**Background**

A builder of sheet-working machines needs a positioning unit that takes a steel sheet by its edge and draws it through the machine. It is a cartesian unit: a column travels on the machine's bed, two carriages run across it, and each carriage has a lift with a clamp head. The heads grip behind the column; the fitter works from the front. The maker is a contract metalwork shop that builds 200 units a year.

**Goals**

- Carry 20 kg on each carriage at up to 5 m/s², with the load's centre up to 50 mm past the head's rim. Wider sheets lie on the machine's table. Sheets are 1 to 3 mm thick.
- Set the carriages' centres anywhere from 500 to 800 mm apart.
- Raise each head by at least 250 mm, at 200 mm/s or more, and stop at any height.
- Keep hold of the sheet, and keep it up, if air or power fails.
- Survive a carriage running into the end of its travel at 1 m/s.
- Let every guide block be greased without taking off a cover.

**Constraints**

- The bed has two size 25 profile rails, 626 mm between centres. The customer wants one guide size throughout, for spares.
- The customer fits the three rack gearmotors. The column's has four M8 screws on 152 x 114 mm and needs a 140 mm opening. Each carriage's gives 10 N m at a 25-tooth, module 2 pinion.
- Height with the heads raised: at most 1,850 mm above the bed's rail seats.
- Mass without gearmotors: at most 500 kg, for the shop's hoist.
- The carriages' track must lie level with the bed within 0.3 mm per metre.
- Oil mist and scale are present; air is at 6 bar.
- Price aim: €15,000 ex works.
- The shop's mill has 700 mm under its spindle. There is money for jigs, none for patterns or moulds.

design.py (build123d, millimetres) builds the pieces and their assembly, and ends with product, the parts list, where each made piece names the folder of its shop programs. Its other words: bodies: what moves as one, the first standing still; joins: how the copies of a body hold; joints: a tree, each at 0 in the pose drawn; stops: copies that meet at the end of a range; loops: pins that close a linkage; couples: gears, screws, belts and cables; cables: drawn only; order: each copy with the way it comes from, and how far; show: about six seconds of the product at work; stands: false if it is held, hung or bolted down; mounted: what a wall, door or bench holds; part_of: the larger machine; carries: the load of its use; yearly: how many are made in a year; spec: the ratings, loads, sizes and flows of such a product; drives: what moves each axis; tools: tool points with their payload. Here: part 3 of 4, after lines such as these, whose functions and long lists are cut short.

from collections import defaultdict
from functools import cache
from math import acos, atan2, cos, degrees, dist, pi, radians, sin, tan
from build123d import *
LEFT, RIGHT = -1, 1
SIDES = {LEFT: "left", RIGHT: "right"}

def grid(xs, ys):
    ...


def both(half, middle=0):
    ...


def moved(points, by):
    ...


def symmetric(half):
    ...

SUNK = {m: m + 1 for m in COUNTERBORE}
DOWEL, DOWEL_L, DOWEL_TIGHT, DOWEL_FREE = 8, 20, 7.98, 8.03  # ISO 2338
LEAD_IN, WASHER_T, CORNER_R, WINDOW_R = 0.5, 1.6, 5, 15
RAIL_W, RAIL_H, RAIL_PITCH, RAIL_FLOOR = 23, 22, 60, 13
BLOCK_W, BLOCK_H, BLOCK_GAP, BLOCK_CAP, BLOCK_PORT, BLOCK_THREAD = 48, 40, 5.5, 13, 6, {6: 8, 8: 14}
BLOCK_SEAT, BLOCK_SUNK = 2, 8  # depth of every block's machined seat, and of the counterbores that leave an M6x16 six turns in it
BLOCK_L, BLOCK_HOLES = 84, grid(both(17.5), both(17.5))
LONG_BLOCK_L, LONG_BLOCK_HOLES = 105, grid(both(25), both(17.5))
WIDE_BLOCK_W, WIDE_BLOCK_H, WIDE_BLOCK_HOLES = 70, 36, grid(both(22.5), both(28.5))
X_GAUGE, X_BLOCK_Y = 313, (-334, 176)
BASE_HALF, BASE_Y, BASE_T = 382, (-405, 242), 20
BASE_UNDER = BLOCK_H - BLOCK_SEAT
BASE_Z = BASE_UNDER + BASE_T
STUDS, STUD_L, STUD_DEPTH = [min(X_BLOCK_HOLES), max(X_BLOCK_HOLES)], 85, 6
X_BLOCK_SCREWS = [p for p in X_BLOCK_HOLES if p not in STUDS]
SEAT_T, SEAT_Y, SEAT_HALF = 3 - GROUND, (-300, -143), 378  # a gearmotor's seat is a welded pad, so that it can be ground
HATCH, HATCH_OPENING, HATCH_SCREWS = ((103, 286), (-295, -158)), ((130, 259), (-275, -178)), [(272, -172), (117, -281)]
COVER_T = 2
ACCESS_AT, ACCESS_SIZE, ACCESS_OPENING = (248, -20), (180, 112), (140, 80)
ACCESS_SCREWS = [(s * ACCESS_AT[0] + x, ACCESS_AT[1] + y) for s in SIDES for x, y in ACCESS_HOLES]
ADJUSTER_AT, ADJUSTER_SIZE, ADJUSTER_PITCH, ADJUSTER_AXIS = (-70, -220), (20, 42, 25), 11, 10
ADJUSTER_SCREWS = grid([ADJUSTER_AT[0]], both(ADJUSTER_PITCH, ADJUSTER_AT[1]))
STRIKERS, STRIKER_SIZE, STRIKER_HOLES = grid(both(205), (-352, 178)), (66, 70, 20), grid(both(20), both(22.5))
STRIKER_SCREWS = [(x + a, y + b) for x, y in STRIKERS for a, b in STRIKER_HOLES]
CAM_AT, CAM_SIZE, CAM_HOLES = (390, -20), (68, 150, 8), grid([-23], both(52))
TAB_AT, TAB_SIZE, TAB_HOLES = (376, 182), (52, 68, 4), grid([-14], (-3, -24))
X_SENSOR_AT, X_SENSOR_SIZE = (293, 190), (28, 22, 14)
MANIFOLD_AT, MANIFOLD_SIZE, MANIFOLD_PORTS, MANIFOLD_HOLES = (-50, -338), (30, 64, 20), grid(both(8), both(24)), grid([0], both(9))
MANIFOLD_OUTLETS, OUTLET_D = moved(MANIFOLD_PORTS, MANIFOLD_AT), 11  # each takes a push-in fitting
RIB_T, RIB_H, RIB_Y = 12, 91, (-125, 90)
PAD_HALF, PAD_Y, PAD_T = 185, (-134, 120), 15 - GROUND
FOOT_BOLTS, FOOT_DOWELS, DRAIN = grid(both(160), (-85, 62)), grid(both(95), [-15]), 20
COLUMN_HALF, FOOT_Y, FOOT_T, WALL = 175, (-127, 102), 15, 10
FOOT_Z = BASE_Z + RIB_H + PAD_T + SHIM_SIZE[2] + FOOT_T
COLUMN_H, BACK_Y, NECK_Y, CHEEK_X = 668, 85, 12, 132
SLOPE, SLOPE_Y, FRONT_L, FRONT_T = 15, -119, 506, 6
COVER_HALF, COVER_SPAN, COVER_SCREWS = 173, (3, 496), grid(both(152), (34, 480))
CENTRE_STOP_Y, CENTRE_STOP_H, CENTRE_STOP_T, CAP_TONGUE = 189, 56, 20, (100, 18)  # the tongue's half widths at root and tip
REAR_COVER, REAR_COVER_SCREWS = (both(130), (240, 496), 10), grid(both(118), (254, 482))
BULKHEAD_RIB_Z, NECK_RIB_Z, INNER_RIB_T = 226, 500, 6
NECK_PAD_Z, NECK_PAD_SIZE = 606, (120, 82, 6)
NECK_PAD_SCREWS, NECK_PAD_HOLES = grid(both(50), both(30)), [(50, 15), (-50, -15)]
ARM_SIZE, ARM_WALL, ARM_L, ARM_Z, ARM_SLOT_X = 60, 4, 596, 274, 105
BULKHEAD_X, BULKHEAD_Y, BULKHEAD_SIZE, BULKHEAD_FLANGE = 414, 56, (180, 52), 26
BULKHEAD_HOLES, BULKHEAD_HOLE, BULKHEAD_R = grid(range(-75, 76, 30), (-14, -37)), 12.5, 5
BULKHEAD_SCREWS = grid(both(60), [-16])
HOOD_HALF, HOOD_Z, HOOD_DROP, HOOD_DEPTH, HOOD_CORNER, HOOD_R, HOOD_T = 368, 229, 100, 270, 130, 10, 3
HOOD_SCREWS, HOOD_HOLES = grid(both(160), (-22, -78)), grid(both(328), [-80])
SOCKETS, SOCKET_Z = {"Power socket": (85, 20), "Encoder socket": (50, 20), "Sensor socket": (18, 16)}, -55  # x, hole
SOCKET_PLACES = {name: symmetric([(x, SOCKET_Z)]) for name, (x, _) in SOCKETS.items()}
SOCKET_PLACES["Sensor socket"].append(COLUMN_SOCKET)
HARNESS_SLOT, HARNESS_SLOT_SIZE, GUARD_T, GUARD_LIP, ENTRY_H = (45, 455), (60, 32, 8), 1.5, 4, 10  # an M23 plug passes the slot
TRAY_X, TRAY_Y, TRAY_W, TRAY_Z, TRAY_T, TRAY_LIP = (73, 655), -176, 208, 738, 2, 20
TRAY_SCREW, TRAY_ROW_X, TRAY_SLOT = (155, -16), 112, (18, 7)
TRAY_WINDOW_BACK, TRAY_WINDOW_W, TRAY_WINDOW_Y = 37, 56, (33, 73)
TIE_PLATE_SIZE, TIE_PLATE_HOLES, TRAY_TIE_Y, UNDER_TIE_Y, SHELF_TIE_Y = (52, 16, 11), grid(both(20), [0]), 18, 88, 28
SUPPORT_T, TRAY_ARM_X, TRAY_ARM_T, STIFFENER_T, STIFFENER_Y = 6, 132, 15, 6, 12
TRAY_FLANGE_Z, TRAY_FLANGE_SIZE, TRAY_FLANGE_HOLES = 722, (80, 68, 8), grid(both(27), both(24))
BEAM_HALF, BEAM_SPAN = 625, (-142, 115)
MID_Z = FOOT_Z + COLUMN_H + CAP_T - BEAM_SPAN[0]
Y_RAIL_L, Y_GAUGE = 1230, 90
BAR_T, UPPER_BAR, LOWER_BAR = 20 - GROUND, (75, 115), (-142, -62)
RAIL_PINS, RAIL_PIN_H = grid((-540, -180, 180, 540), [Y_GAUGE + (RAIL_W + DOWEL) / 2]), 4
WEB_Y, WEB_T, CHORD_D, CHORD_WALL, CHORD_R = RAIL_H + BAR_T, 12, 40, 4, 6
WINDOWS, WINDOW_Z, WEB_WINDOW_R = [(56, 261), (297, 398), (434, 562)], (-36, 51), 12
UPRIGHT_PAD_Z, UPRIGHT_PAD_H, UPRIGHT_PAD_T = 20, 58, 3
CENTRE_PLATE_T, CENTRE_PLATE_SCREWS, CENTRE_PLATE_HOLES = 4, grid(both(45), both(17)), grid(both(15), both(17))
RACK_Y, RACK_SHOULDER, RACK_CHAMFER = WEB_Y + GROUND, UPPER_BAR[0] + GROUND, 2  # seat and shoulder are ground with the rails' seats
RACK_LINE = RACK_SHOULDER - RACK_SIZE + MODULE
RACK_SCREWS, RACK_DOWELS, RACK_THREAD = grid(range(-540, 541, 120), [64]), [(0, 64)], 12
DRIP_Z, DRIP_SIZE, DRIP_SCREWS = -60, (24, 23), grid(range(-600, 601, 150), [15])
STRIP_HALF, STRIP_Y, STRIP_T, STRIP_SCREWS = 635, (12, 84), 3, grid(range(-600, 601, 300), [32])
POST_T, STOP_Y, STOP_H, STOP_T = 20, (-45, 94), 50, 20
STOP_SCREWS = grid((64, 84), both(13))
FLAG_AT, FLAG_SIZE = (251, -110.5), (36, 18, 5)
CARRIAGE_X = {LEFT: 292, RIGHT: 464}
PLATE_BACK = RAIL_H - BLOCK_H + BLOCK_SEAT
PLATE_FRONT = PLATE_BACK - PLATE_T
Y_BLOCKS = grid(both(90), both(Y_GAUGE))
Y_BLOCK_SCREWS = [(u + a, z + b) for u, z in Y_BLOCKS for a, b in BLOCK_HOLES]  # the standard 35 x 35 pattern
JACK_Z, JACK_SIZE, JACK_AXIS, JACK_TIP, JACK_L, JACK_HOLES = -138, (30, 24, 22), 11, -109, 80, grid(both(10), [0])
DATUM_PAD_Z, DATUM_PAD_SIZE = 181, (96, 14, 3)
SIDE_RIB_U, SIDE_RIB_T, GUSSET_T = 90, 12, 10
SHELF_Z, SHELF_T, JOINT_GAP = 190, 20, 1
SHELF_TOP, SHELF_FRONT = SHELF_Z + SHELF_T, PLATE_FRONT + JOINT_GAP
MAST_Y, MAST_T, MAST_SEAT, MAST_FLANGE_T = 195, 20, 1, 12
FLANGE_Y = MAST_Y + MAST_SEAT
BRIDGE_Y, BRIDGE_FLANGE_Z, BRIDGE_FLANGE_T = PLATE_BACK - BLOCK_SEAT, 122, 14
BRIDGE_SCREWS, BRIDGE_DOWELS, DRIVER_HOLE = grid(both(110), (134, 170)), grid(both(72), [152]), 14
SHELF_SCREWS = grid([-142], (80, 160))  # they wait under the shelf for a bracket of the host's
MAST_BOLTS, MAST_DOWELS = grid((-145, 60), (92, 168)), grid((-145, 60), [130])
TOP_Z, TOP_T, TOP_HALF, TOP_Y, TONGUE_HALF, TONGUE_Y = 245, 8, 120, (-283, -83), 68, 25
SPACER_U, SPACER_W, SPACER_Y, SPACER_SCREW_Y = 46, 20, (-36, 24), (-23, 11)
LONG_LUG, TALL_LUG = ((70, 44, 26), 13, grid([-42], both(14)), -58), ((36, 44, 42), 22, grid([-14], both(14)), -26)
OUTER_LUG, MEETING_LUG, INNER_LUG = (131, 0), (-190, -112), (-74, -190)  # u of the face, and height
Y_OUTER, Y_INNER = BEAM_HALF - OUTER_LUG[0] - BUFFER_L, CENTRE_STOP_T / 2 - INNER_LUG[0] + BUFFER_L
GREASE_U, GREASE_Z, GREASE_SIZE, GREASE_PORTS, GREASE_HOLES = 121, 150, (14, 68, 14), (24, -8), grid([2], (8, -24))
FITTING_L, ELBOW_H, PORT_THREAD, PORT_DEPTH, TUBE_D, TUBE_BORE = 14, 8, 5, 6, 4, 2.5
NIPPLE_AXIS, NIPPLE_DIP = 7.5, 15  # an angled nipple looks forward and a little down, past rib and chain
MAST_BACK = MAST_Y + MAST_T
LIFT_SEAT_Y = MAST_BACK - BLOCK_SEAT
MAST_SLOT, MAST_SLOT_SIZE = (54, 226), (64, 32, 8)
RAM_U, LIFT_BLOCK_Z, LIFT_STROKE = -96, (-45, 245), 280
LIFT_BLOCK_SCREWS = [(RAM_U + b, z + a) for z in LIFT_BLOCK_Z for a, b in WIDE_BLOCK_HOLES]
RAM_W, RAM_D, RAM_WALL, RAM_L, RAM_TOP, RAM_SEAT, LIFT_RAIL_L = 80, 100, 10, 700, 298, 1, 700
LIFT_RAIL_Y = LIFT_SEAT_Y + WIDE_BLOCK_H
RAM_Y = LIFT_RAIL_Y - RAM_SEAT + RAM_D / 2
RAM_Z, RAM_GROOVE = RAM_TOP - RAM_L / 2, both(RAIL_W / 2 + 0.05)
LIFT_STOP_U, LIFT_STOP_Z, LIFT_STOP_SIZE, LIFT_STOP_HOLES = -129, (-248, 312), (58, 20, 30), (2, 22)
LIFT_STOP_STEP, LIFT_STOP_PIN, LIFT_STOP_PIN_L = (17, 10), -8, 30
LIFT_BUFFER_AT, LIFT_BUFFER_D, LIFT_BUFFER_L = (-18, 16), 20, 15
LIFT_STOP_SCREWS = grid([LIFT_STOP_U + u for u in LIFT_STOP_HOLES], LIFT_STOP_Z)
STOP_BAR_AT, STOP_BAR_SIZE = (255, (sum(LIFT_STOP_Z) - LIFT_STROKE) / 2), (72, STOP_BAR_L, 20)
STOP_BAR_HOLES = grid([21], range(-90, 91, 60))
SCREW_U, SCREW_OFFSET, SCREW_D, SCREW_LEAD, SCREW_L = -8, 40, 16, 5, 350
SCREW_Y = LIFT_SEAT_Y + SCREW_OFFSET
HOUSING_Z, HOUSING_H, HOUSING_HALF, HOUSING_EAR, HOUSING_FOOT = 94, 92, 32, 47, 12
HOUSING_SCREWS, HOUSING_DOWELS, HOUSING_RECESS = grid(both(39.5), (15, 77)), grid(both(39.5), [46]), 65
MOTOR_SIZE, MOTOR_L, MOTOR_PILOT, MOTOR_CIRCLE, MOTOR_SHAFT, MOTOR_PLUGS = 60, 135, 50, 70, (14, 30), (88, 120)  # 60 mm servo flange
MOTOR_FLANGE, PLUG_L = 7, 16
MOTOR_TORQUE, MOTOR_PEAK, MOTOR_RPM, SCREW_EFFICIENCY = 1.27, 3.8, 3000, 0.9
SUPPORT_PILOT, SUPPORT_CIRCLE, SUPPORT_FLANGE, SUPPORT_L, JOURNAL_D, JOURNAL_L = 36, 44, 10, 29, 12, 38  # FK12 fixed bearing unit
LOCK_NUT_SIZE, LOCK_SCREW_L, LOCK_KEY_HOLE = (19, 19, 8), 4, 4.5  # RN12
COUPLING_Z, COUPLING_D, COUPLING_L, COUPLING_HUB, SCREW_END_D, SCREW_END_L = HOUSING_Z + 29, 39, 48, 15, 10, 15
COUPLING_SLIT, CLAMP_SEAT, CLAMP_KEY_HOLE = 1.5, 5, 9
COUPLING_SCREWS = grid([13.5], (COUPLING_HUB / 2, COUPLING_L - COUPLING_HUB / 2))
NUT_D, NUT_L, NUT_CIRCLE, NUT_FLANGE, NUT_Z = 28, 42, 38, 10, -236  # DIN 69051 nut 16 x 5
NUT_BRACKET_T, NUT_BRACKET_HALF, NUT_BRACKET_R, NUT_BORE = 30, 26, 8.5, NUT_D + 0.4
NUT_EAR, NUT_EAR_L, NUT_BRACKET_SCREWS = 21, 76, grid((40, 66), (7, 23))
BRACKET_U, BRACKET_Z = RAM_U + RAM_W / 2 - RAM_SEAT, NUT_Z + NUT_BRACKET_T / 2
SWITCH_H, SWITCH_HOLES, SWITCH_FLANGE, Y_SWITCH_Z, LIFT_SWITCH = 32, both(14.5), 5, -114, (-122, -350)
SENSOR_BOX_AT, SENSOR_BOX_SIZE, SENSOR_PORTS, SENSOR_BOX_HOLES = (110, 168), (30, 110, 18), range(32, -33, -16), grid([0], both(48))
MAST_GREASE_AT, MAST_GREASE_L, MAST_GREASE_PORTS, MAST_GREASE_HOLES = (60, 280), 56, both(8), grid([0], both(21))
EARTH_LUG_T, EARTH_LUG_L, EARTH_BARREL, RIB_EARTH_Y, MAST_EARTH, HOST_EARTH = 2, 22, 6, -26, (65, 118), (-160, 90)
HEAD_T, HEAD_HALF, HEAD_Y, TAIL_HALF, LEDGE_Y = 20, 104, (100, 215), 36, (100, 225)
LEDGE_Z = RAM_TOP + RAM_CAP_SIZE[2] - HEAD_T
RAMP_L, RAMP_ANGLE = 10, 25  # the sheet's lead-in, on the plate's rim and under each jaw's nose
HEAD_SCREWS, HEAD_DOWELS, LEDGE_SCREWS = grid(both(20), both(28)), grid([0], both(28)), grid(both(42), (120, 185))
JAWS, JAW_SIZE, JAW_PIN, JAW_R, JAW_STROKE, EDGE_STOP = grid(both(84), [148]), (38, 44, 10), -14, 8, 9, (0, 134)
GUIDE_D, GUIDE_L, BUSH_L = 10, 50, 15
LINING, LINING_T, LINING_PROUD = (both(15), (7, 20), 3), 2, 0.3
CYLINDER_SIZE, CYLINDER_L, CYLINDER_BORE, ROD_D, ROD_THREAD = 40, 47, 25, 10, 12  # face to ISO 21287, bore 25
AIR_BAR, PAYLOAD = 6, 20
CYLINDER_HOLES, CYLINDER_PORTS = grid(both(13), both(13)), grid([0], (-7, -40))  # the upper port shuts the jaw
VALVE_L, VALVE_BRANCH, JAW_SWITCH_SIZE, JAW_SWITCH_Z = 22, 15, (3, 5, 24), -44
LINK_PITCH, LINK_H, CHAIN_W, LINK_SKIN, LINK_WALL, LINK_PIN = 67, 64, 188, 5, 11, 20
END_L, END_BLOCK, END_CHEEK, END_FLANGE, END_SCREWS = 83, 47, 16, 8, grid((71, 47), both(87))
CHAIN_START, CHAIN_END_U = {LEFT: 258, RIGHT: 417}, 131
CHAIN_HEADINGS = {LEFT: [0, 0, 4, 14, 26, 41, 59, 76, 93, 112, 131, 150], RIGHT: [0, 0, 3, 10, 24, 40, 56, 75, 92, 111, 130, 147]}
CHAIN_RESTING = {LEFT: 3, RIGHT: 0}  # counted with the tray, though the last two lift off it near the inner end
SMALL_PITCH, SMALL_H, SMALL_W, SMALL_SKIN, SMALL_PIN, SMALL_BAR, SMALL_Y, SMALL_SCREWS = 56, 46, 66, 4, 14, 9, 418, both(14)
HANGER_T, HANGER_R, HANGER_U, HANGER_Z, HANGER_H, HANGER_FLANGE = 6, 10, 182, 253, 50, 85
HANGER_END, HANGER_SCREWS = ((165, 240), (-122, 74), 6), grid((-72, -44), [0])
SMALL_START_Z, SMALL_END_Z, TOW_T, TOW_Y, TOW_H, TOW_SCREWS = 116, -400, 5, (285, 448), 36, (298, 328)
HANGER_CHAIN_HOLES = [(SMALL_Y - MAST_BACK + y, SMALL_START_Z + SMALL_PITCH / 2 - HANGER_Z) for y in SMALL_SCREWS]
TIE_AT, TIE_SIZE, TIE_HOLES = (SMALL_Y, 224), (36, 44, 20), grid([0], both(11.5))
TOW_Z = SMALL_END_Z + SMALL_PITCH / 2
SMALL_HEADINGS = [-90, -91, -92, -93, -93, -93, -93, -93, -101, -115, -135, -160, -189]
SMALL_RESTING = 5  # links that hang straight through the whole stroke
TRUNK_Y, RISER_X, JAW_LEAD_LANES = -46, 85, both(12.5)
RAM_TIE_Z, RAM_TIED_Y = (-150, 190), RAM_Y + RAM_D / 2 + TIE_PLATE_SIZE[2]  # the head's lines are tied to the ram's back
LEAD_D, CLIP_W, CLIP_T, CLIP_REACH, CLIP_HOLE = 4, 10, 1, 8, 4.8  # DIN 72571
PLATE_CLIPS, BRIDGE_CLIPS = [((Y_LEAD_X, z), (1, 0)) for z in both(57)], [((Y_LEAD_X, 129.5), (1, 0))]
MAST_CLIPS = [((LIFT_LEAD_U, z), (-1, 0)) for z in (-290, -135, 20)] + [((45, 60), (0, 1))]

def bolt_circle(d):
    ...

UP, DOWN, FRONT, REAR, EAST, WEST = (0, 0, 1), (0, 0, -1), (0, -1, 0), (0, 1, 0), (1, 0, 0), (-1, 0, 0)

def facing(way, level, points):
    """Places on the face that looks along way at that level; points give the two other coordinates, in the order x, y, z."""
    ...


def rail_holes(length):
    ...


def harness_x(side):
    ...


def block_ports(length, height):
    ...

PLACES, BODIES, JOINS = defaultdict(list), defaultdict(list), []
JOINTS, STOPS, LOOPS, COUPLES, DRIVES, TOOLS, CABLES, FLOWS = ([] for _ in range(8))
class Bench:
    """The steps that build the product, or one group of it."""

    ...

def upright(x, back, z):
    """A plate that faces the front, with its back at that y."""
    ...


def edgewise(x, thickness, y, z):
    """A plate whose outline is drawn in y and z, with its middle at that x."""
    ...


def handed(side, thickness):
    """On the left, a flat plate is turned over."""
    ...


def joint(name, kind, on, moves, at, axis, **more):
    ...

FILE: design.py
def build_base(line):
    bench, top = Bench("base", "column"), lambda points, rise=0: facing(UP, BASE_Z + rise, points)
    plate = bench.put("Base plate", Pos(0, 0, BASE_UNDER), UP)
    for seat in ("Base drive plate", "Hatch plate"):
        bench.put(seat, Pos(0, 0, BASE_Z), UP, weld=[plate])
    ribs = [bench.put("Base rib", upright(0, y + RIB_T, BASE_Z), UP, weld=[plate]) for y in RIB_Y]
    bench.put("Base spine", edgewise(0, RIB_T, RIB_Y[0], BASE_Z), FRONT, weld=[plate, ribs[0]])
    pad = bench.put("Pedestal pad", Pos(0, 0, BASE_Z + RIB_H), UP, weld=ribs)
    for place in top(FOOT_DOWELS, RIB_H + PAD_T - DOWEL_L / 2):
        bench.put("Dowel 8x20", place, UP, press=[pad])
    for x, y in STRIKERS:
        bench.put("Striker", Pos(x, y, BASE_UNDER - STRIKER_SIZE[2]), DOWN)
    bench.drive("Cap screw M8x35", top(STRIKER_SCREWS))
    line.take(bench, UP)
    line.drive("Black screw M6x16", top(X_BLOCK_SCREWS, -BLOCK_SUNK))
    line.drive("Stud", top(STUDS, STUD_L - BASE_T + BLOCK_SEAT - STUD_DEPTH), 90)
    line.drive("Washer M6", top(STUDS), 70)
    line.drive("Nut M6", top(STUDS, WASHER_T), 70)
    line.put("Hatch cover", Pos(0, 0, BASE_Z + SEAT_T), UP)
    line.drive("Cap screw M6x16", top(HATCH_SCREWS, SEAT_T + COVER_T))
    line.drive("Adjuster block", top([ADJUSTER_AT], SEAT_T))
    line.drive("Cap screw M6x30", top(ADJUSTER_SCREWS, SEAT_T + ADJUSTER_SIZE[2] - SUNK[6]))
    line.drive("Set screw M6x30", facing(EAST, ADJUSTER_AT[0] + ADJUSTER_SIZE[0] / 2, [(ADJUSTER_AT[1], BASE_Z + SEAT_T + ADJUSTER_AXIS)]),
        32)
    line.drive("Access cover", top(symmetric([ACCESS_AT])))
    line.drive("Cap screw M5x12", top(ACCESS_SCREWS, COVER_T))
    line.drive("Limit cam", top([CAM_AT]))
    line.drive("Home tab", top([TAB_AT]))
    line.drive("Cap screw M6x16", top(moved(CAM_HOLES, CAM_AT), CAM_SIZE[2]) + top(moved(TAB_HOLES, TAB_AT), TAB_SIZE[2]))
    line.drive("Column sensor", top([X_SENSOR_AT]))
    line.drive("Cap screw M4x16", top([X_SENSOR_AT], X_SENSOR_SIZE[2] - SUNK[4]))
    manifold = Bench("manifold", "column")
    manifold.drive("Grease manifold", top([MANIFOLD_AT]))
    manifold.drive("Grease nipple", top(MANIFOLD_OUTLETS, MANIFOLD_SIZE[2]))
    manifold.drive("Grease fitting", facing(DOWN, BASE_Z, MANIFOLD_OUTLETS))
    line.take(manifold, UP, 60)
    line.drive("Cap screw M5x30", top(moved(MANIFOLD_HOLES, MANIFOLD_AT), MANIFOLD_SIZE[2]))
    line.drive("Foot shim", top(FOOT_BOLTS, RIB_H + PAD_T))
    low = BLOCK_H - BLOCK_PORT
    for (x, y), (s, end) in zip(MANIFOLD_OUTLETS, grid(SIDES, (-1, 1))):
        mouth = X_BLOCK_Y[end > 0] - end * (LONG_BLOCK_L / 2 + FITTING_L)
        cross, deep = RIB_Y[end > 0] - 10, BLOCK_H - 16 + 3 * end
        cable(TUBE_D, "black plastic", route("column", ((x, y, BASE_Z - FITTING_L), DOWN), ((x, y + 18, deep), REAR),
              ((x, cross - 30, deep), REAR),
              ((x + 30 * s, cross, low), (s, 0, 0)), ((s * (X_GAUGE - 25), cross, low), (s, 0, 0)), ((s * X_GAUGE, cross + 25 * end, low),
                  (0, end, 0)), ((s * X_GAUGE, mouth, low), (0, end, 0))))


SLOPED = Location((0, SLOPE_Y, FOOT_Z), (90 - SLOPE, 0, 0))
ARM_AT = (CHEEK_X + WALL, BACK_Y - ARM_SIZE / 2, FOOT_Z + ARM_Z)
BULKHEAD_AT = (BULKHEAD_X, BULKHEAD_Y, ARM_AT[2] - ARM_SIZE / 2)


def weld_column():
    """MAG welded in a fixture and straightened to 0.3. It lies on its back while the seats of rails and rack are ground in one holding.

    
    The seams along the upper bar are bevelled and lie below its faces; the bevels are left out."""
    bench = Bench("column", "column")
    foot = bench.put("Pedestal foot", Pos(0, 0, FOOT_Z - FOOT_T), UP)
    back = bench.put("Pedestal back", upright(0, BACK_Y + WALL, FOOT_Z), UP, weld=[foot])
    cheeks = [bench.put("Pedestal side", edgewise(x, WALL, 0, FOOT_Z), FRONT, 230, weld=[foot, back]) for x in both(CHEEK_X + WALL / 2)]
    bench.put("Pedestal rib", Pos(0, 0, FOOT_Z + BULKHEAD_RIB_Z), FRONT, 220, weld=[back, *cheeks])
    bench.put("Neck rib", Pos(0, (BACK_Y + NECK_Y + WALL) / 2, FOOT_Z + NECK_RIB_Z), FRONT, 220, weld=[back, *cheeks])
    neck = bench.put("Neck plate", upright(0, NECK_Y + WALL, FOOT_Z), FRONT, weld=cheeks)
    bench.put("Pedestal front", SLOPED, FRONT, weld=[*cheeks, neck])  # a 6 mm fillet along its whole top edge carries the neck's pull
    arm = bench.put("Side arm", Pos(ARM_AT), EAST, weld=[cheeks[1], back])
    bench.put("Arm cap", facing(EAST, ARM_AT[0] + ARM_L, [ARM_AT[1:]])[0], EAST, weld=[arm])
    cap = bench.put("Neck cap", Pos(0, 0, FOOT_Z + COLUMN_H), UP, weld=[back, neck])
    bench.put("Centre stop", edgewise(0, CENTRE_STOP_T, 0, FOOT_Z), REAR, 120, weld=[back, cap])
    web = bench.put("Beam web", upright(0, WEB_Y + WEB_T, MID_Z), UP, weld=[cap])
    chords = []
    for level, heights, others in (("Lower", LOWER_BAR, [cap]), ("Upper", UPPER_BAR, [])):
        z = MID_Z + sum(heights) / 2
        bar = bench.put(f"{level} rail bar", upright(0, WEB_Y, z), FRONT, weld=[web, *others])
        chords.append(bench.put(f"{level} chord", Pos(0, WEB_Y + WEB_T + CHORD_D / 2, z), REAR, weld=[web, *others]))
    for s in SIDES:
        bench.put("End post", edgewise(s * (BEAM_HALF - POST_T / 2), POST_T, 0, MID_Z), REAR, weld=[web, *chords])
        for inner, outer in zip(WINDOWS, WINDOWS[1:]):
            bench.put("Upright pad", upright(s * (inner[1] + outer[0]) / 2, WEB_Y, MID_Z + UPRIGHT_PAD_Z), FRONT, weld=[web])
    for s, (level, heights, tube) in grid(SIDES, list(zip(("Lower", "Upper"), (LOWER_BAR, UPPER_BAR), chords))):
        end = facing((s, 0, 0), s * BEAM_HALF, [(WEB_Y + WEB_T + CHORD_D / 2, MID_Z + sum(heights) / 2)])[0]
        bench.put(f"{level} tube plug", end, (s, 0, 0), press=[tube])
    for place in facing(FRONT, RAIL_H + DOWEL_L - RAIL_PIN_H, moved(RAIL_PINS, (0, MID_Z))):
        bench.put("Dowel 8x20", place, FRONT, press=[bar])
    return bench


def build_column(line):
    line.take(weld_column(), UP)
    for s in SIDES:
        line.drive("Pedestal grommet", facing((s, 0, 0), s * CHEEK_X, moved([HARNESS_SLOT], (0, FOOT_Z))), 700)
    for x, y in FOOT_BOLTS:
        line.put("Cap screw M12x30", Pos(x, y, FOOT_Z), [(0, 0, 45), (5 * x, 0, 0)])
    beam = lambda way, y, points: facing(way, y, moved(points, (0, MID_Z)))
    line.put("Centre plate", upright(0, WEB_Y, MID_Z + UPRIGHT_PAD_Z), FRONT)
    line.drive("Flat screw M4x10", beam(FRONT, WEB_Y - CENTRE_PLATE_T, moved(CENTRE_PLATE_SCREWS, (0, UPRIGHT_PAD_Z))))
    line.put("Rack", upright(0, RACK_Y, MID_Z + RACK_LINE), FRONT)
    line.drive("Black screw M6x20", beam(REAR, WEB_Y + WEB_T, RACK_SCREWS))
    # The rack's pin hole is reamed through the web's, once the rack lies tight against its shoulder.
    line.put("Dowel 8x20", beam(REAR, WEB_Y + WEB_T - DOWEL_L, RACK_DOWELS)[0], REAR, press=["Beam web-1"])
    for z in both(Y_GAUGE):
        line.put("Y rail", upright(0, RAIL_H, MID_Z + z), FRONT)
        line.drive("Black screw M6x25", beam(FRONT, RAIL_H - RAIL_FLOOR, grid(rail_holes(Y_RAIL_L), [z])))
    line.put("Drip strip", Pos(0, WEB_Y, MID_Z + DRIP_Z), FRONT)
    line.drive_on_washers(6, 12, beam(FRONT, WEB_Y - COVER_T, moved(DRIP_SCREWS, (0, DRIP_Z))))
    line.put("Top strip", Pos(0, 0, MID_Z + BEAM_SPAN[1]), UP)
    line.drive("Black flat screw M4x10", facing(UP, MID_Z + BEAM_SPAN[1] + STRIP_T, STRIP_SCREWS))
    line.drive("Home flag", beam(FRONT, RAIL_H, symmetric([FLAG_AT])))
    line.drive("Flat screw M4x10", beam(FRONT, RAIL_H - FLAG_SIZE[2], symmetric([FLAG_AT])))
    line.put("Neck pad", upright(0, NECK_Y, FOOT_Z + NECK_PAD_Z), FRONT)
    line.drive("Black flat screw M4x12", facing(FRONT, NECK_Y - NECK_PAD_SIZE[2], moved(NECK_PAD_SCREWS, (0, FOOT_Z + NECK_PAD_Z))))

def build_supplies(line):
    bench, holes = Bench("bulkhead", "column"), moved(BULKHEAD_HOLES, BULKHEAD_AT[::2])
    bench.put("Bulkhead plate", Pos(BULKHEAD_AT), UP)
    bench.drive("Bulkhead fitting", facing(FRONT, BULKHEAD_Y - COVER_T, holes))
    bench.drive("Thin nut M12", facing(REAR, BULKHEAD_Y, holes))
    line.take(bench, DOWN, 60)
    line.drive("Cap screw M4x6", facing(DOWN, BULKHEAD_AT[2] - COVER_T, moved(BULKHEAD_SCREWS, BULKHEAD_AT)))
    bench, y, z = Bench("hood", "column"), BACK_Y + WALL, FOOT_Z + HOOD_Z
    bench.put("Rear hood", Pos(0, y, z), UP)
    for socket, (_, d) in SOCKETS.items():
        places = moved(SOCKET_PLACES[socket], (0, z))
        bench.step([bench.copy(socket, place) for place in facing(REAR, y, places)], FRONT)
        bench.drive(f"Socket nut M{d}", facing(REAR, y + HOOD_T, places))
    line.take(bench, REAR)
    line.drive("Cap screw M6x12", facing(REAR, y + HOOD_T, moved(HOOD_SCREWS, (0, z))))
    line.put("Rear cover", upright(0, y + COVER_T, FOOT_Z), REAR)
    line.drive("Cap screw M6x12", facing(REAR, y + COVER_T, moved(REAR_COVER_SCREWS, (0, FOOT_Z))))
    line.drive_on_washers(6, 12, facing(REAR, y, moved([HOST_EARTH], (0, FOOT_Z))))
    for x, (piece, rise) in grid(both(RISER_X), (("Earth lug", 0), ("Cap screw M6x8", EARTH_LUG_T))):
        line.put(piece, Pos(x, RIB_EARTH_Y, FOOT_Z + BULKHEAD_RIB_Z + INNER_RIB_T + rise), [(0, 0, 20), (0, -250, 0)])
    line.put("Pedestal cover", SLOPED * Pos(0, 0, FRONT_T), FRONT)
    line.drive_on_washers(6, 12, [SLOPED * place for place in facing(UP, FRONT_T + COVER_T, COVER_SCREWS)])


class Side:
    """Turns a carriage's u, y and height into the product's coordinates."""

    def __init__(self, sign):
        self.sign, self.name, self.x = sign, SIDES[sign], sign * CARRIAGE_X[sign]
        self.outward, self.inward = (sign, 0, 0), (-sign, 0, 0)
        self.carriage, self.ram, self.rotor = (f"{self.name} {body}" for body in ("carriage", "ram", "rotor"))

    def at(self, u, y, z):
        return self.x + self.sign * u, y, MID_Z + z

    def on(self, way, y, points):
        return facing(way, y, [self.at(u, y, z)[::2] for u, z in points])

    def over(self, way, z, points):
        return facing(way, MID_Z + z, [self.at(u, y, z)[:2] for u, y in points])

    def beside(self, way, u, points):
        return facing(way, self.at(u, 0, 0)[0], moved(points, (0, MID_Z)))


def fit_buffer(bench, side, sizes, at, y, face, way):
    """A lug on the face at y, with its dowel, and its buffer looking that way."""
    (_, _, height), axis, screws, pin = sizes
    piece, screw = ("Buffer lug", "Cap screw M6x30") if sizes == LONG_LUG else ("Inner buffer lug", "Cap screw M6x45")
    place = Location(Plane(side.at(at[0], y, at[1]), x_dir=way, z_dir=face))
    group = Bench(f"{side.name} buffer at {at[0]}", side.carriage)
    block = group.put(piece, place, face)
    group.put("Dowel 8x20", place * Pos(pin, 0, -DOWEL_L / 2), tuple(-w for w in face), press=[block])
    buffer = group.drive("Buffer", [place * facing(EAST, 0, [(0, axis)])[0]])[0]
    bench.take(group, face, 60)
    bench.drive(screw, [place * Pos(*p, height - SUNK[6]) for p in screws], 60)
    return buffer


def fit_tie_plate(bench, at, way=UP):
    bench.put("Tie plate", Pos(at), way)
    bench.drive("Cap screw M4x12", facing(UP, at[2] + TIE_PLATE_SIZE[2] - SUNK[4], moved(TIE_PLATE_HOLES, at)))


def fit_clips(bench, side, y, clips, sign=RIGHT):
    """Clips on a face that looks rearward; sign is the hand of the piece that carries them."""
    places = [Location(Plane((side.x + sign * x, y, MID_Z + z), x_dir=(sign * a, 0, b), z_dir=REAR)) for (x, z), (a, b) in clips]
    bench.drive("Lead clip", places)
    bench.drive("Cap screw M4x6", [place * Pos(CLIP_REACH, 0, CLIP_T) for place in places])


def weld_bridge(side):
    """Its two flanges are faced parallel after welding."""
    bench = Bench(f"{side.name} bridge", side.carriage)
    shelf = bench.put("Shelf", Pos(side.at(0, 0, SHELF_Z)) * handed(side.sign, SHELF_T), UP)
    front = bench.put("Bridge flange", upright(*side.at(0, BRIDGE_Y + BRIDGE_FLANGE_T, 0)), DOWN, weld=[shelf])
    rear = bench.put("Mast flange", upright(*side.at(0, FLANGE_Y, 0)) * handed(side.sign, MAST_FLANGE_T), DOWN, weld=[shelf])
    for x in both(SIDE_RIB_U, side.x):
        bench.put("Gusset", edgewise(x, GUSSET_T, 0, MID_Z), DOWN, 160, weld=[front, shelf, rear])
        bench.put("Top rib", edgewise(x, SIDE_RIB_T, 0, MID_Z), UP, weld=[shelf])
    for flange, way, y, pins in ((front, FRONT, BRIDGE_Y + DOWEL_L / 2, BRIDGE_DOWELS), (rear, REAR, FLANGE_Y - DOWEL_L / 2, MAST_DOWELS)):
        for place in side.on(way, y, pins):
            bench.put("Dowel 8x20", place, way, press=[flange])
    bench.drive("Cap screw M8x20", side.over(DOWN, SHELF_Z, SHELF_SCREWS))
    return bench


def build_carriage(line, side):
    bench = Bench(side.carriage, side.carriage)
    plate = bench.put("Carriage plate", upright(*side.at(0, PLATE_BACK, 0)), UP)
    bench.put("Drive plate", upright(*side.at(0, PLATE_FRONT, 0)), FRONT, weld=[plate])
    bench.put("Datum pad", upright(*side.at(0, PLATE_FRONT, DATUM_PAD_Z)), FRONT, weld=[plate])
    for x in both(SIDE_RIB_U, side.x):
        bench.put("Side rib", edgewise(x, SIDE_RIB_T, 0, MID_Z), FRONT, weld=[plate])
    bench.take(weld_bridge(side), REAR)
    bench.drive("Black screw M8x25", side.on(REAR, BRIDGE_Y + BRIDGE_FLANGE_T, BRIDGE_SCREWS), 240)
    fit_tie_plate(bench, side.at(0, SHELF_TIE_Y, SHELF_TOP))
    bench.put("Jack block", upright(*side.at(0, PLATE_FRONT, JACK_Z)), FRONT)
    bench.drive("Cap screw M5x30", side.on(REAR, PLATE_BACK, moved(JACK_HOLES, (0, JACK_Z))))
    jack, axis = Bench(f"{side.name} jack", side.carriage), [(0, PLATE_FRONT - JACK_AXIS)]
    jack.drive("Jack screw", side.over(DOWN, JACK_TIP - JACK_L, axis))
    jack.put("Nut M8", side.over(DOWN, JACK_Z - JACK_SIZE[1] / 2, axis)[0], UP)
    bench.take(jack, DOWN, 70)
    buffer = fit_buffer(bench, side, LONG_LUG, OUTER_LUG, PLATE_BACK, REAR, side.outward)
    bench.drive("Home switch", side.on(REAR, PLATE_BACK, [(0, Y_SWITCH_Z)]))
    bench.drive("Cap screw M3x10", side.on(REAR, PLATE_BACK + SWITCH_FLANGE, grid(SWITCH_HOLES, [Y_SWITCH_Z])))
    fit_clips(bench, side, PLATE_BACK, PLATE_CLIPS)
    fit_clips(bench, side, BRIDGE_Y + BRIDGE_FLANGE_T, BRIDGE_CLIPS)
    bench.step([bench.copy("Y block", upright(*side.at(u, RAIL_H, z))) for u, z in Y_BLOCKS], REAR, 40)
    bench.drive("Black screw M6x16", side.on(FRONT, PLATE_FRONT + BLOCK_SUNK, Y_BLOCK_SCREWS))
    line.take(bench, side.outward, 520)
    for s in SIDES:
        fit_grease_lines(line, side, s)
    stop = line.drive("End stop", facing(side.outward, side.sign * BEAM_HALF, [(0, MID_Z)]))[0]
    line.drive("Black screw M8x25", facing(side.outward, side.sign * (BEAM_HALF + STOP_T - SUNK[8]), moved(STOP_SCREWS, (0, MID_Z))))
    STOPS.append({"joint": f"Y {side.name}", "at": side.sign * Y_OUTER - side.x, "between": [buffer, stop]})


def fit_grease_lines(line, side, s):
    """Feeds the two guide blocks at one edge of a carriage."""
    width, _, height = GREASE_SIZE
    body, out, back = side.carriage, (s, 0, 0), (-s, 0, 0)
    at = lambda u, y, z: (side.x + s * u, y, MID_Z + z)
    y, edge, port_y, port_u = PLATE_FRONT - height / 2, GREASE_U + width / 2, RAIL_H - BLOCK_H + BLOCK_PORT, max(Y_BLOCKS)[0] + BLOCK_L / 2
    low, high = sorted(GREASE_Z - s * z for z in GREASE_PORTS)
    block = upright(*at(GREASE_U, PLATE_FRONT, GREASE_Z)) * Rot(0, 0, 90 + 90 * s)
    bench = Bench(f"{side.name} grease block, {SIDES[s]}", body)
    bench.put("Grease block", block, FRONT)
    mouth = (0, -cos(radians(NIPPLE_DIP)), -sin(radians(NIPPLE_DIP)))
    bench.drive("Angled grease nipple", [Location(Plane(at(edge - width, y, z), x_dir=mouth, z_dir=back)) for z in (low, high)])
    bench.drive("Grease fitting", [Location(Plane(at(edge, y, high), z_dir=out))])
    bench.drive("Grease elbow", [Location(Plane(at(edge, y, low), x_dir=DOWN, z_dir=out))])
    line.take(bench, FRONT)
    line.drive("Cap screw M4x20", [block * place for place in facing(UP, height, GREASE_HOLES)], body=body)
    line.drive("Grease fitting", [Location(Plane(at(port_u, port_y, z), x_dir=UP, z_dir=out)) for z in both(Y_GAUGE)], body=body)
    cable(TUBE_D, "black plastic", route(body, (at(edge + FITTING_L, y, high), out), (at(184, -28, (high + Y_GAUGE) / 2), DOWN),
          (at(port_u + FITTING_L, port_y, Y_GAUGE), back)))
    cable(TUBE_D, "black plastic", route(body, (at(edge + ELBOW_H, y, low - FITTING_L), DOWN), (at(172, -52, 35), (0.4 * s, 0, -0.9)),
          (at(204, -50, -40), DOWN), (at(port_u + FITTING_L, port_y, -Y_GAUGE), back)))


def build_screw_drive(side):
    """Servo, coupling, bearing unit, ball screw and nut, built up on the housing"""
    bench, axis = Bench(f"{side.name} screw drive", side.carriage), (SCREW_U, SCREW_Y)
    level = lambda z: Pos(side.at(*axis, z))
    shoulder, flange = HOUSING_Z - SUPPORT_FLANGE, HOUSING_Z + HOUSING_H
    housing = bench.put("Drive housing", level(HOUSING_Z), UP)
    for place in side.on(FRONT, LIFT_SEAT_Y + DOWEL_L / 2, moved(HOUSING_DOWELS, (SCREW_U, HOUSING_Z))):
        bench.put("Dowel 8x20", place, FRONT, press=[housing])
    spindle = Bench(f"{side.name} ball screw", side.ram)
    screw, nut = spindle.step([spindle.copy("Ball screw", level(shoulder), side.rotor), spindle.copy("Ball nut", level(NUT_Z))], UP)
    spindle.put("Nut bracket", level(NUT_Z) * handed(side.sign, NUT_BRACKET_T), UP, 420)
    # The nut's screws are tightened on the finished lift, with the ram at the top of its stroke.
    spindle.drive("Cap screw M5x20", side.over(DOWN, NUT_Z - NUT_FLANGE, moved(bolt_circle(NUT_CIRCLE), axis)))
    # The bearings are preloaded and their nut is locked in the open, before the spindle enters the housing.
    spindle.step([spindle.copy("Bearing housing", level(shoulder), side.carriage),
                  spindle.copy("Bearing inner rings", level(shoulder), side.rotor)], UP, 80)
    spindle.drive("Bearing lock nut", [level(shoulder + SUPPORT_L)], body=side.rotor)
    spindle.drive("Set screw M4x4", side.on(REAR, SCREW_Y + JOURNAL_D / 2 + LOCK_SCREW_L,
        [(SCREW_U, shoulder + SUPPORT_L + LOCK_NUT_SIZE[2] / 2)]), body=side.rotor)
    bench.take(spindle, DOWN, 80)
    bench.drive("Cap screw M4x12", side.over(DOWN, shoulder + SUNK[4], moved(bolt_circle(SUPPORT_CIRCLE), axis)))
    coupling = bench.put("Coupling", level(COUPLING_Z), UP, 80, side.rotor, clamp=[screw])
    motor = bench.step([bench.copy("Servo stator", level(flange)), bench.copy("Servo rotor", level(flange), side.rotor)], UP)
    JOINS.append([coupling, motor[1], "clamp"])
    bench.drive("Cap screw M5x16", side.over(UP, flange + MOTOR_FLANGE, moved(bolt_circle(MOTOR_CIRCLE), axis)), 160)
    bench.drive("Cap screw M4x12", [level(COUPLING_Z) * place for place in facing(REAR, CLAMP_SEAT, COUPLING_SCREWS)], 50, side.rotor)
    lift, thrust = f"Z {side.name}", 2000 * pi * SCREW_EFFICIENCY / SCREW_LEAD
    joint(f"{side.name} screw", "hinge", side.carriage, side.rotor, side.at(*axis, HOUSING_Z), UP)
    COUPLES.append({"follows": f"{side.name} screw", "drive": lift, "ratio": -360 / SCREW_LEAD, "between": [screw, nut], "unit": True})
    DRIVES.append({"joint": lift, "by": motor, "rated": int(MOTOR_TORQUE * thrust), "peak": int(MOTOR_PEAK * thrust),
        "speed": MOTOR_RPM * SCREW_LEAD / 60, "brake": True})
    return bench


def build_lift(line, side):
    bench, hand, lift = Bench(f"{side.name} lift", side.carriage), side.name.capitalize(), f"Z {side.name}"
    bench.put(f"{hand} mast", upright(*side.at(0, MAST_BACK, 0)), UP)
    blocks = [place * Rot(0, 0, -90) for place in side.on(REAR, LIFT_RAIL_Y, grid([RAM_U], LIFT_BLOCK_Z))]
    blocks = [place * Rot(180, 0, 0) for place in blocks]
    bench.step([bench.copy("Lift block", place) for place in blocks], REAR)
    bench.drive("Black screw M8x20", side.on(FRONT, MAST_Y + SUNK[8], LIFT_BLOCK_SCREWS))
    bench.drive("Grease fitting", [place * block_ports(BLOCK_L, WIDE_BLOCK_H)[1] for place in blocks])
    bumpers = []
    for level, z, way in zip(("lower", "upper"), LIFT_STOP_Z, (UP, DOWN)):
        stop = Bench(f"{side.name} {level} lift stop", side.carriage)
        block = stop.put("Lift stop", Location(Plane(side.at(LIFT_STOP_U, MAST_BACK, z), x_dir=side.outward, z_dir=REAR)), REAR)
        stop.put("Dowel 8x30", side.on(REAR, MAST_Y, [(LIFT_STOP_U + LIFT_STOP_PIN, z)])[0], FRONT, press=[block])
        bumpers += stop.drive("Lift buffer", side.over(way, z + way[2] * LIFT_STOP_SIZE[1] / 2,
            moved([LIFT_BUFFER_AT], (LIFT_STOP_U, MAST_BACK))))
        bench.take(stop, REAR, 60)
    bench.drive("Cap screw M6x30", side.on(FRONT, MAST_Y, LIFT_STOP_SCREWS))
    bench.drive("Home switch", [side.on(REAR, MAST_BACK, [LIFT_SWITCH])[0] * Rot(0, 0, 90)])
    bench.drive("Cap screw M3x10", side.on(REAR, MAST_BACK + SWITCH_FLANGE, moved(grid([0], SWITCH_HOLES), LIFT_SWITCH)))
    fit_clips(bench, side, MAST_BACK, MAST_CLIPS, side.sign)
    bench.drive("Mast grommet", side.on(REAR, MAST_Y, [MAST_SLOT]))
    bench.drive("Sensor box", side.on(REAR, MAST_BACK, [SENSOR_BOX_AT]))
    bench.drive("Cap screw M4x25", side.on(REAR, MAST_BACK + SENSOR_BOX_SIZE[2], moved(SENSOR_BOX_HOLES, SENSOR_BOX_AT)))
    bench.put("Earth lug", Location(Plane(side.at(MAST_EARTH[0], MAST_BACK, MAST_EARTH[1]), x_dir=WEST, z_dir=REAR)), REAR)
    bench.drive("Cap screw M6x8", side.on(REAR, MAST_BACK + EARTH_LUG_T, [MAST_EARTH]))
    fit_mast_grease_lines(bench, side)
    fit_buffer(bench, side, LONG_LUG, MEETING_LUG, MAST_Y, FRONT, side.inward)
    buffer = fit_buffer(bench, side, TALL_LUG, INNER_LUG, MAST_Y, FRONT, side.inward)
    STOPS.append({"joint": f"Y {side.name}", "at": side.sign * Y_INNER - side.x, "between": [buffer, "Centre stop-1"]})

    ram = Bench(side.ram, side.ram)
    tube = ram.put(f"{hand} ram", Pos(side.at(RAM_U, RAM_Y, RAM_Z)), UP)
    cap = ram.put("Ram cap", Pos(side.at(RAM_U, RAM_Y, RAM_TOP)), UP, weld=[tube])  # TIG
    for place in side.over(UP, LEDGE_Z + HEAD_T - DOWEL_L / 2, moved(HEAD_DOWELS, (RAM_U, RAM_Y))):
        ram.put("Dowel 8x20", place, UP, press=[cap])
    ram.put("Lift rail", upright(*side.at(RAM_U, LIFT_RAIL_Y, RAM_Z)) * Rot(0, 0, 90), FRONT)
    ram.drive("Black screw M6x25", side.on(FRONT, LIFT_RAIL_Y - RAIL_FLOOR,
        moved(grid([0], rail_holes(LIFT_RAIL_L)), (RAM_U, RAM_Z))))
    ties = side.on(REAR, RAM_Y + RAM_D / 2, grid([RAM_U], RAM_TIE_Z))
    ram.drive("Tie plate", ties)
    ram.drive("Cap screw M4x16", [tie * place for tie in ties for place in facing(UP, TIE_PLATE_SIZE[2] - SUNK[4], TIE_PLATE_HOLES)])
    bench.take(ram, UP, 760)
    inner = RAM_U - RAM_W / 2
    bar = bench.drive("Stop bar", side.beside(side.inward, inner, [STOP_BAR_AT]), body=side.ram)[0]
    bench.drive("Black screw M6x25", side.beside(side.inward, inner - STOP_BAR_SIZE[2] + SUNK[6], moved(STOP_BAR_HOLES, STOP_BAR_AT)),
        body=side.ram)
    STOPS.extend({"joint": lift, "at": limit, "between": [bar, bumper]} for bumper, limit in zip(bumpers, (0, LIFT_STROKE)))
    joint(lift, "slide", side.carriage, side.ram, side.at(RAM_U, LIFT_RAIL_Y - RAIL_H / 2, 0), UP, range=(0, LIFT_STROKE))

    bench.take(build_screw_drive(side), REAR, 150)
    bench.drive("Black screw M6x20", side.on(REAR, LIFT_SEAT_Y + HOUSING_FOOT, moved(HOUSING_SCREWS, (SCREW_U, HOUSING_Z))), 140)
    bench.drive("Black screw M6x30", side.beside(side.outward, BRACKET_U + NUT_EAR, moved(NUT_BRACKET_SCREWS, (SCREW_Y, NUT_Z))),
        body=side.ram)
    bench.drive("Tow plate", side.beside(side.inward, inner, [(SMALL_Y, TOW_Z)]), body=side.ram)
    bench.drive("Cap screw M6x16", side.beside(side.inward, inner - TOW_T, grid(TOW_SCREWS, [TOW_Z])), body=side.ram)
    bench.put(f"{hand} hanger", Pos(side.at(HANGER_U, MAST_BACK, HANGER_Z)), REAR)
    bench.drive("Cap screw M6x12", side.on(REAR, MAST_BACK + HANGER_T, moved(HANGER_SCREWS, (HANGER_U, HANGER_Z))))
    bench.drive("Tie block", side.beside(side.inward, HANGER_U - HANGER_T, [TIE_AT]))
    bench.drive("Cap screw M5x12", side.beside(side.outward, HANGER_U, moved(TIE_HOLES, TIE_AT)))
    line.take(bench, REAR, 250)
    line.drive("Black screw M10x20", side.on(REAR, MAST_BACK - SUNK[10], MAST_BOLTS), 170, side.carriage)


def fit_mast_grease_lines(bench, side):
    (u, z), (width, _, height) = MAST_GREASE_AT, GREASE_SIZE
    block, y = side.on(REAR, MAST_BACK, [MAST_GREASE_AT])[0], MAST_BACK + height / 2
    bench.put("Mast grease block", block, REAR)
    bench.drive("Cap screw M4x20", [block * place for place in facing(UP, height, MAST_GREASE_HOLES)])
    low, high = (z + port for port in MAST_GREASE_PORTS)
    bench.drive("Grease nipple", side.beside(side.outward, u + width / 2, grid([y], (low, high))), 15)
    bench.drive("Grease fitting", side.beside(side.inward, u - width / 2, grid([y], (low, high))), 15)
    near, slant = LIFT_SEAT_Y + BLOCK_PORT, (-0.8 * side.sign, 0, -0.6)
    ways = ([(-45, 225, DOWN), (-58, 197, slant), (RAM_U, 140, DOWN)], [(-24, 320, UP), (-60, 353, side.inward), (RAM_U, 316, DOWN)])
    for start, way, block_z in zip((low, high), ways, LIFT_BLOCK_Z):
        way = [(10, start, side.inward), *way, (RAM_U, block_z + BLOCK_L / 2 + FITTING_L, DOWN)]
        mouth = side.at(u - width / 2 - FITTING_L, y, start)
        cable(TUBE_D, "black plastic", route(side.carriage, (mouth, side.inward), *((side.at(a, near, b), along) for a, b, along in way)))


def build_head(line, side):
    bench, origin = Bench(f"{side.name} head", side.ram), Pos(side.at(RAM_U, RAM_Y, LEDGE_Z))
    on = lambda way, z, points: [origin * place for place in facing(way, z, points)]
    head = bench.put("Head plate", origin * Pos(0, 0, HEAD_T), UP)
    ledge = bench.put("Head ledge", origin, DOWN)
    for seat, way, z in ((head, UP, 2 * HEAD_T - BUSH_L), (ledge, DOWN, BUSH_L)):
        for place in on(way, z, moved(JAWS, (0, JAW_PIN))):
            bench.put("Guide bush", place, way, press=[seat])
    bench.drive("Black screw M6x25", on(DOWN, SUNK[6], LEDGE_SCREWS))  # tightened with a pin through each pair of bushes

    def fit_pad(name, piece, at, body, pin, lift=0):
        group, place = Bench(name, body), origin * Pos(*at, 2 * HEAD_T + lift)
        pad = group.put(piece, place, UP)
        group.put("Dowel {}x{}".format(*pin), place * Pos(0, JAW_PIN, JAW_SIZE[2] - pin[1]), DOWN, press=[pad])
        if lift:
            group.put("Jaw lining", place * Pos(0, 0, -lift), DOWN, glue=[pad])
        bench.take(group, UP, 60)
        bench.drive("Flat screw M6x20", [place * Pos(0, 0, JAW_SIZE[2])], body=body)

    fit_pad(f"{side.name} edge stop", "Edge stop", EDGE_STOP, side.ram, (DOWEL, DOWEL_L))
    pull = int(AIR_BAR / 10 * pi / 4 * (CYLINDER_BORE**2 - ROD_D**2))
    for k, jaw in enumerate(JAWS, 1):
        body, place, toward = f"{side.name} jaw {k}", origin * Pos(side.sign * jaw[0], jaw[1]), -side.sign * jaw[0] // abs(jaw[0])
        cylinder = bench.step([bench.copy("Cylinder body", place), bench.copy("Cylinder rod", place, body)], DOWN)
        fit_pad(body, "Jaw", (side.sign * jaw[0], jaw[1]), body, (GUIDE_D, GUIDE_L), LINING_PROUD)
        bench.drive("Cap screw M4x50", [place * p for p in facing(DOWN, SUNK[4] - CYLINDER_L, CYLINDER_HOLES)], 60)
        bench.put("Jaw switch", place * Pos(toward * (CYLINDER_SIZE - JAW_SWITCH_SIZE[0]) / 2, 0, JAW_SWITCH_Z), DOWN, clamp=cylinder[:1])
        ports = [place * port * Rot(0, 0, 90 - 90 * toward) for port in facing(FRONT, -CYLINDER_SIZE / 2, CYLINDER_PORTS)]
        for piece, port in zip(("Check valve", "Air tee"), ports):
            bench.drive(piece, [port])
        valve, tee = ((port * Pos(FITTING_L, 0, VALVE_BRANCH)).position for port in ports)
        bow = (valve + tee) / 2 + Vector(toward * (valve - tee).length / 2, 0, 0)
        cable(TUBE_D, "black plastic", route(side.ram, (tuple(tee), (toward, 0, 0)), (tuple(bow), UP), (tuple(valve), (-toward, 0, 0))))
        joint(f"{side.name} clamp {k}", "slide", side.ram, body, tuple(place.position), UP, range=(0, JAW_STROKE))
        DRIVES.append({"joint": f"{side.name} clamp {k}", "by": cylinder, "rated": pull, "peak": pull, "speed": 100})
    line.take(bench, UP)
    line.drive("Cap screw M8x35", on(UP, 2 * HEAD_T, HEAD_SCREWS), body=side.ram)
    TOOLS.append({"on": head, "at": side.at(RAM_U, RAM_Y + HEAD_Y[1] - RAMP_L, LEDGE_Z + 2 * HEAD_T), "payload_kg": PAYLOAD})


def build_tray(line, side):
    s, bench, under = side.sign, Bench(f"{side.name} tray bracket", "column"), TRAY_Z - SUPPORT_T
    face = NECK_Y - TRAY_FLANGE_SIZE[2]
    flange = bench.put("Tray flange", upright(s * TRAY_ARM_X, NECK_Y, TRAY_FLANGE_Z), UP)
    arm = bench.put("Tray arm", edgewise(s * TRAY_ARM_X, TRAY_ARM_T, face, under), FRONT, weld=[flange])
    support = bench.put("Tray support", Pos(0, TRAY_Y, under) * handed(s, SUPPORT_T), UP, weld=[arm])
    bench.put("Tray stiffener", upright(s * (TRAY_ARM_X + TRAY_ARM_T / 2), TRAY_Y + STIFFENER_Y, under) * handed(s, STIFFENER_T), DOWN,
        weld=[arm, support])
    line.take(bench, FRONT)
    line.drive_on_washers(8, 20, facing(FRONT, face, moved(TRAY_FLANGE_HOLES, (s * TRAY_ARM_X, TRAY_FLANGE_Z))), 310)
    line.put(f"{side.name.capitalize()} tray", Pos(0, TRAY_Y, TRAY_Z), UP)
    line.drive("Button screw M6x8", [Pos(s * TRAY_SCREW[0], TRAY_Y + TRAY_SCREW[1], TRAY_Z + TRAY_T)])
    line.put("Tray grommet", Pos(s * harness_x(s), TRAY_Y + sum(TRAY_WINDOW_Y) / 2, under), UP)
    tie = (s * harness_x(s), TRAY_Y + UNDER_TIE_Y)
    line.drive("Tie plate", facing(DOWN, under, [tie]))
    line.drive("Cap screw M4x10", facing(DOWN, under - TIE_PLATE_SIZE[2] + SUNK[4], moved(TIE_PLATE_HOLES, tie)))


def chain_links(start, end, pitch, headings, turn):
    """Each link's first pivot and heading; two more links close the loop on the end pivot."""
    links, (x, z) = [], start
    for k in range(len(headings) + 2):
        if k == len(headings):
            aim, kink = degrees(atan2(end[1] - z, end[0] - x)), turn * degrees(acos(dist((x, z), end) / 2 / pitch))
            headings = headings + [aim - kink, aim + kink]
        links.append((x, z, headings[k]))
        x, z = x + pitch * cos(radians(headings[k])), z + pitch * sin(radians(headings[k]))
    return links


def lay_chain(line, side, name, links, pieces, pitch, y, end, bodies, resting):
    """Hinges link to link. Gives the copies, and the way through their middles."""
    copies, way, body = [], [], bodies[0]
    for k, ((x, z, heading), piece) in enumerate(zip(links, pieces), 1):
        pivot, along = (side.sign * x, y, z), (side.sign * cos(radians(heading)), 0, sin(radians(heading)))
        if k > resting:
            joint(f"{name} pivot {k}", "hinge", body, body := f"{name} link {k}", pivot, (0, -side.sign, 0))
        copies.append(line.copy(piece, link_place(pivot, along), body))
        way.append((body, tuple(Vector(pivot) + Vector(along) * pitch / 2), along))
    LOOPS.append({"between": [body, bodies[1]], "at": (side.sign * end[0], y, end[1]), "axis": REAR})
    return copies, way


def link_place(pivot, along):
    return Location(Plane(pivot, x_dir=along, z_dir=Vector(along).cross(Vector(REAR))))


def build_large_chain(line, side):
    s, floor = side.sign, TRAY_Z + TRAY_T
    start, end = (CHAIN_START[s], floor + LINK_H / 2), (CARRIAGE_X[s] + CHAIN_END_U, MID_Z + TOP_Z - LINK_H / 2)
    line.drive("Spacer", side.over(UP, SHELF_TOP, grid(both(SPACER_U), [0])), body=side.carriage)
    line.put("Top plate", Pos(side.at(0, 0, TOP_Z)) * handed(s, TOP_T), UP, body=side.carriage)
    line.drive("Cap screw M8x55", side.over(UP, TOP_Z + TOP_T, grid(both(SPACER_U), SPACER_SCREW_Y)), 70, side.carriage)
    links = chain_links(start, end, LINK_PITCH, CHAIN_HEADINGS[s], 1)
    pieces = ["First chain link"] + ["Outer chain link", "Inner chain link"] * (len(links) // 2)
    copies, way = lay_chain(line, side, f"{side.name} chain", links, pieces, LINK_PITCH, TRAY_Y, end, ("column", side.carriage),
        CHAIN_RESTING[s])
    ends = (("Fixed chain end", start, "column", UP), ("Moving chain end", end, side.carriage, DOWN))
    for piece, (x, z), body, _ in ends:
        copies.append(line.copy(piece, link_place((s * x, TRAY_Y, z), side.inward) * Rot(90 + 90 * s, 0, 0), body))
        copies.append(line.copy("Strain relief rail", Pos(s * (x - END_L + 9), TRAY_Y, z - LINK_H / 2 + 2), body))
    line.step(copies, [(s * 400, 0, 0)])
    for _, (x, z), body, up in ends:
        for a, b in END_SCREWS:
            place = facing(up, z - up[2] * (LINK_H / 2 - END_FLANGE), [(s * (x - a), TRAY_Y + b)])[0]
            line.put("Cap screw M6x16", place, [(0, 0, 30 * up[2]), (0, 13 if b > 0 else -13, 0), (0, 0, 60 * up[2])], body=body)
    fit_tie_plate(line, (s * harness_x(s), TRAY_Y + TRAY_TIE_Y, floor), [(0, 0, 25), (-s * 90, 0, 0), (0, -200, 0)])
    return way


def build_small_chain(line, side):
    fixed_u, moving_u = HANGER_U - HANGER_T - SMALL_H / 2, RAM_U - (RAM_W - SMALL_H) / 2
    start, end = ((CARRIAGE_X[side.sign] + u, MID_Z + z) for u, z in ((fixed_u, SMALL_START_Z), (moving_u, SMALL_END_Z)))
    links = chain_links(start, end, SMALL_PITCH, SMALL_HEADINGS, -1)
    pieces = ["Inner lift chain link", "Outer lift chain link"] * len(links)
    copies, way = lay_chain(line, side, f"{side.name} lift chain", links, pieces, SMALL_PITCH, SMALL_Y, end, (side.carriage, side.ram),
        SMALL_RESTING)
    copies.append(line.copy("Lift chain end", link_place(side.at(fixed_u, SMALL_Y, SMALL_START_Z + SMALL_PITCH), DOWN), side.carriage))
    copies.append(line.copy("Lift chain end", link_place(side.at(moving_u, SMALL_Y, SMALL_END_Z), UP), side.ram))
    line.step(copies, REAR, 120)
    line.drive("Cap screw M5x12", side.beside(side.outward, HANGER_U, moved(HANGER_CHAIN_HOLES, (MAST_BACK, HANGER_Z))), body=side.carriage)
    line.drive("Cap screw M5x12", side.beside(side.inward, RAM_U - RAM_W / 2 - TOW_T, [(SMALL_Y + y, TOW_Z) for y in SMALL_SCREWS]),
        body=side.ram)
    return [(side.carriage, side.at(fixed_u, SMALL_Y, SMALL_START_Z + 70), DOWN), *way,
        (side.ram, side.at(moving_u, SMALL_Y, SMALL_END_Z + 70), UP)]


# The harness


def route(body, *points):
    return [(body, at, along) for at, along in points]


def cable(d, finish, way):
    CABLES.append({"d": d, "finish": finish, "through": way})


def shifted(way, y):
    return [(body, (at[0], at[1] + y, at[2]), along) for body, at, along in way]


def clipped(side, y, clips, sign=RIGHT):
    """A lead's way into and out of each of its clips."""
    return [((side.x + sign * (x + run * abs(b)), y + LEAD_D / 2, MID_Z + z + run * abs(a)), (sign * abs(b), 0, abs(a)))
            for (x, z), (a, b) in clips for run in both(CLIP_W / 2 + 3)]


def trunk(side, chain, lane):
    """One lane of the flat bundle, from inside the pedestal through tray, chain and carriage to the back of the mast."""
    s, (y, z), x = side.sign, moved([HARNESS_SLOT], (lane, FOOT_Z))[0], side.sign * (harness_x(side.sign) + lane)
    level, below, tied = TRAY_Z + TRAY_T + LINK_H / 2, TRAY_Z - SUPPORT_T - TIE_PLATE_SIZE[2] - 4, TRAY_Z + TRAY_T + TIE_PLATE_SIZE[2] + 4
    return [
        *route("column", ((s * RISER_X, y, z - 45), UP), ((s * (CHEEK_X - 2), y, z), side.outward),
            ((s * (harness_x(s) - 58), y, z), side.outward),
               ((x, -15, z + 35), (0, -0.6, 0.8)), ((x, TRAY_Y + UNDER_TIE_Y, below), FRONT),
               ((x, TRAY_Y + sum(TRAY_WINDOW_Y) / 2, (below + tied) / 2), (0, -0.55, 0.83)), ((x, TRAY_Y + TRAY_TIE_Y, tied), FRONT)),
        *shifted(route("column", ((s * (CHAIN_START[s] + 4), TRAY_Y, level), side.outward)) + chain, TRUNK_Y + lane),
        *route(side.carriage, (side.at(54, TRAY_Y + TRUNK_Y + lane, TOP_Z - 18), side.inward), (side.at(lane, TRAY_Y + 8, TOP_Z - 8), REAR),
            (side.at(lane, SHELF_TIE_Y, MAST_SLOT[1]), REAR),
               (side.at(MAST_SLOT[0] + lane, MAST_Y - 15, MAST_SLOT[1]), REAR), (side.at(MAST_SLOT[0] + lane, MAST_BACK + 45, MAST_SLOT[1]),
                   REAR)),
    ]
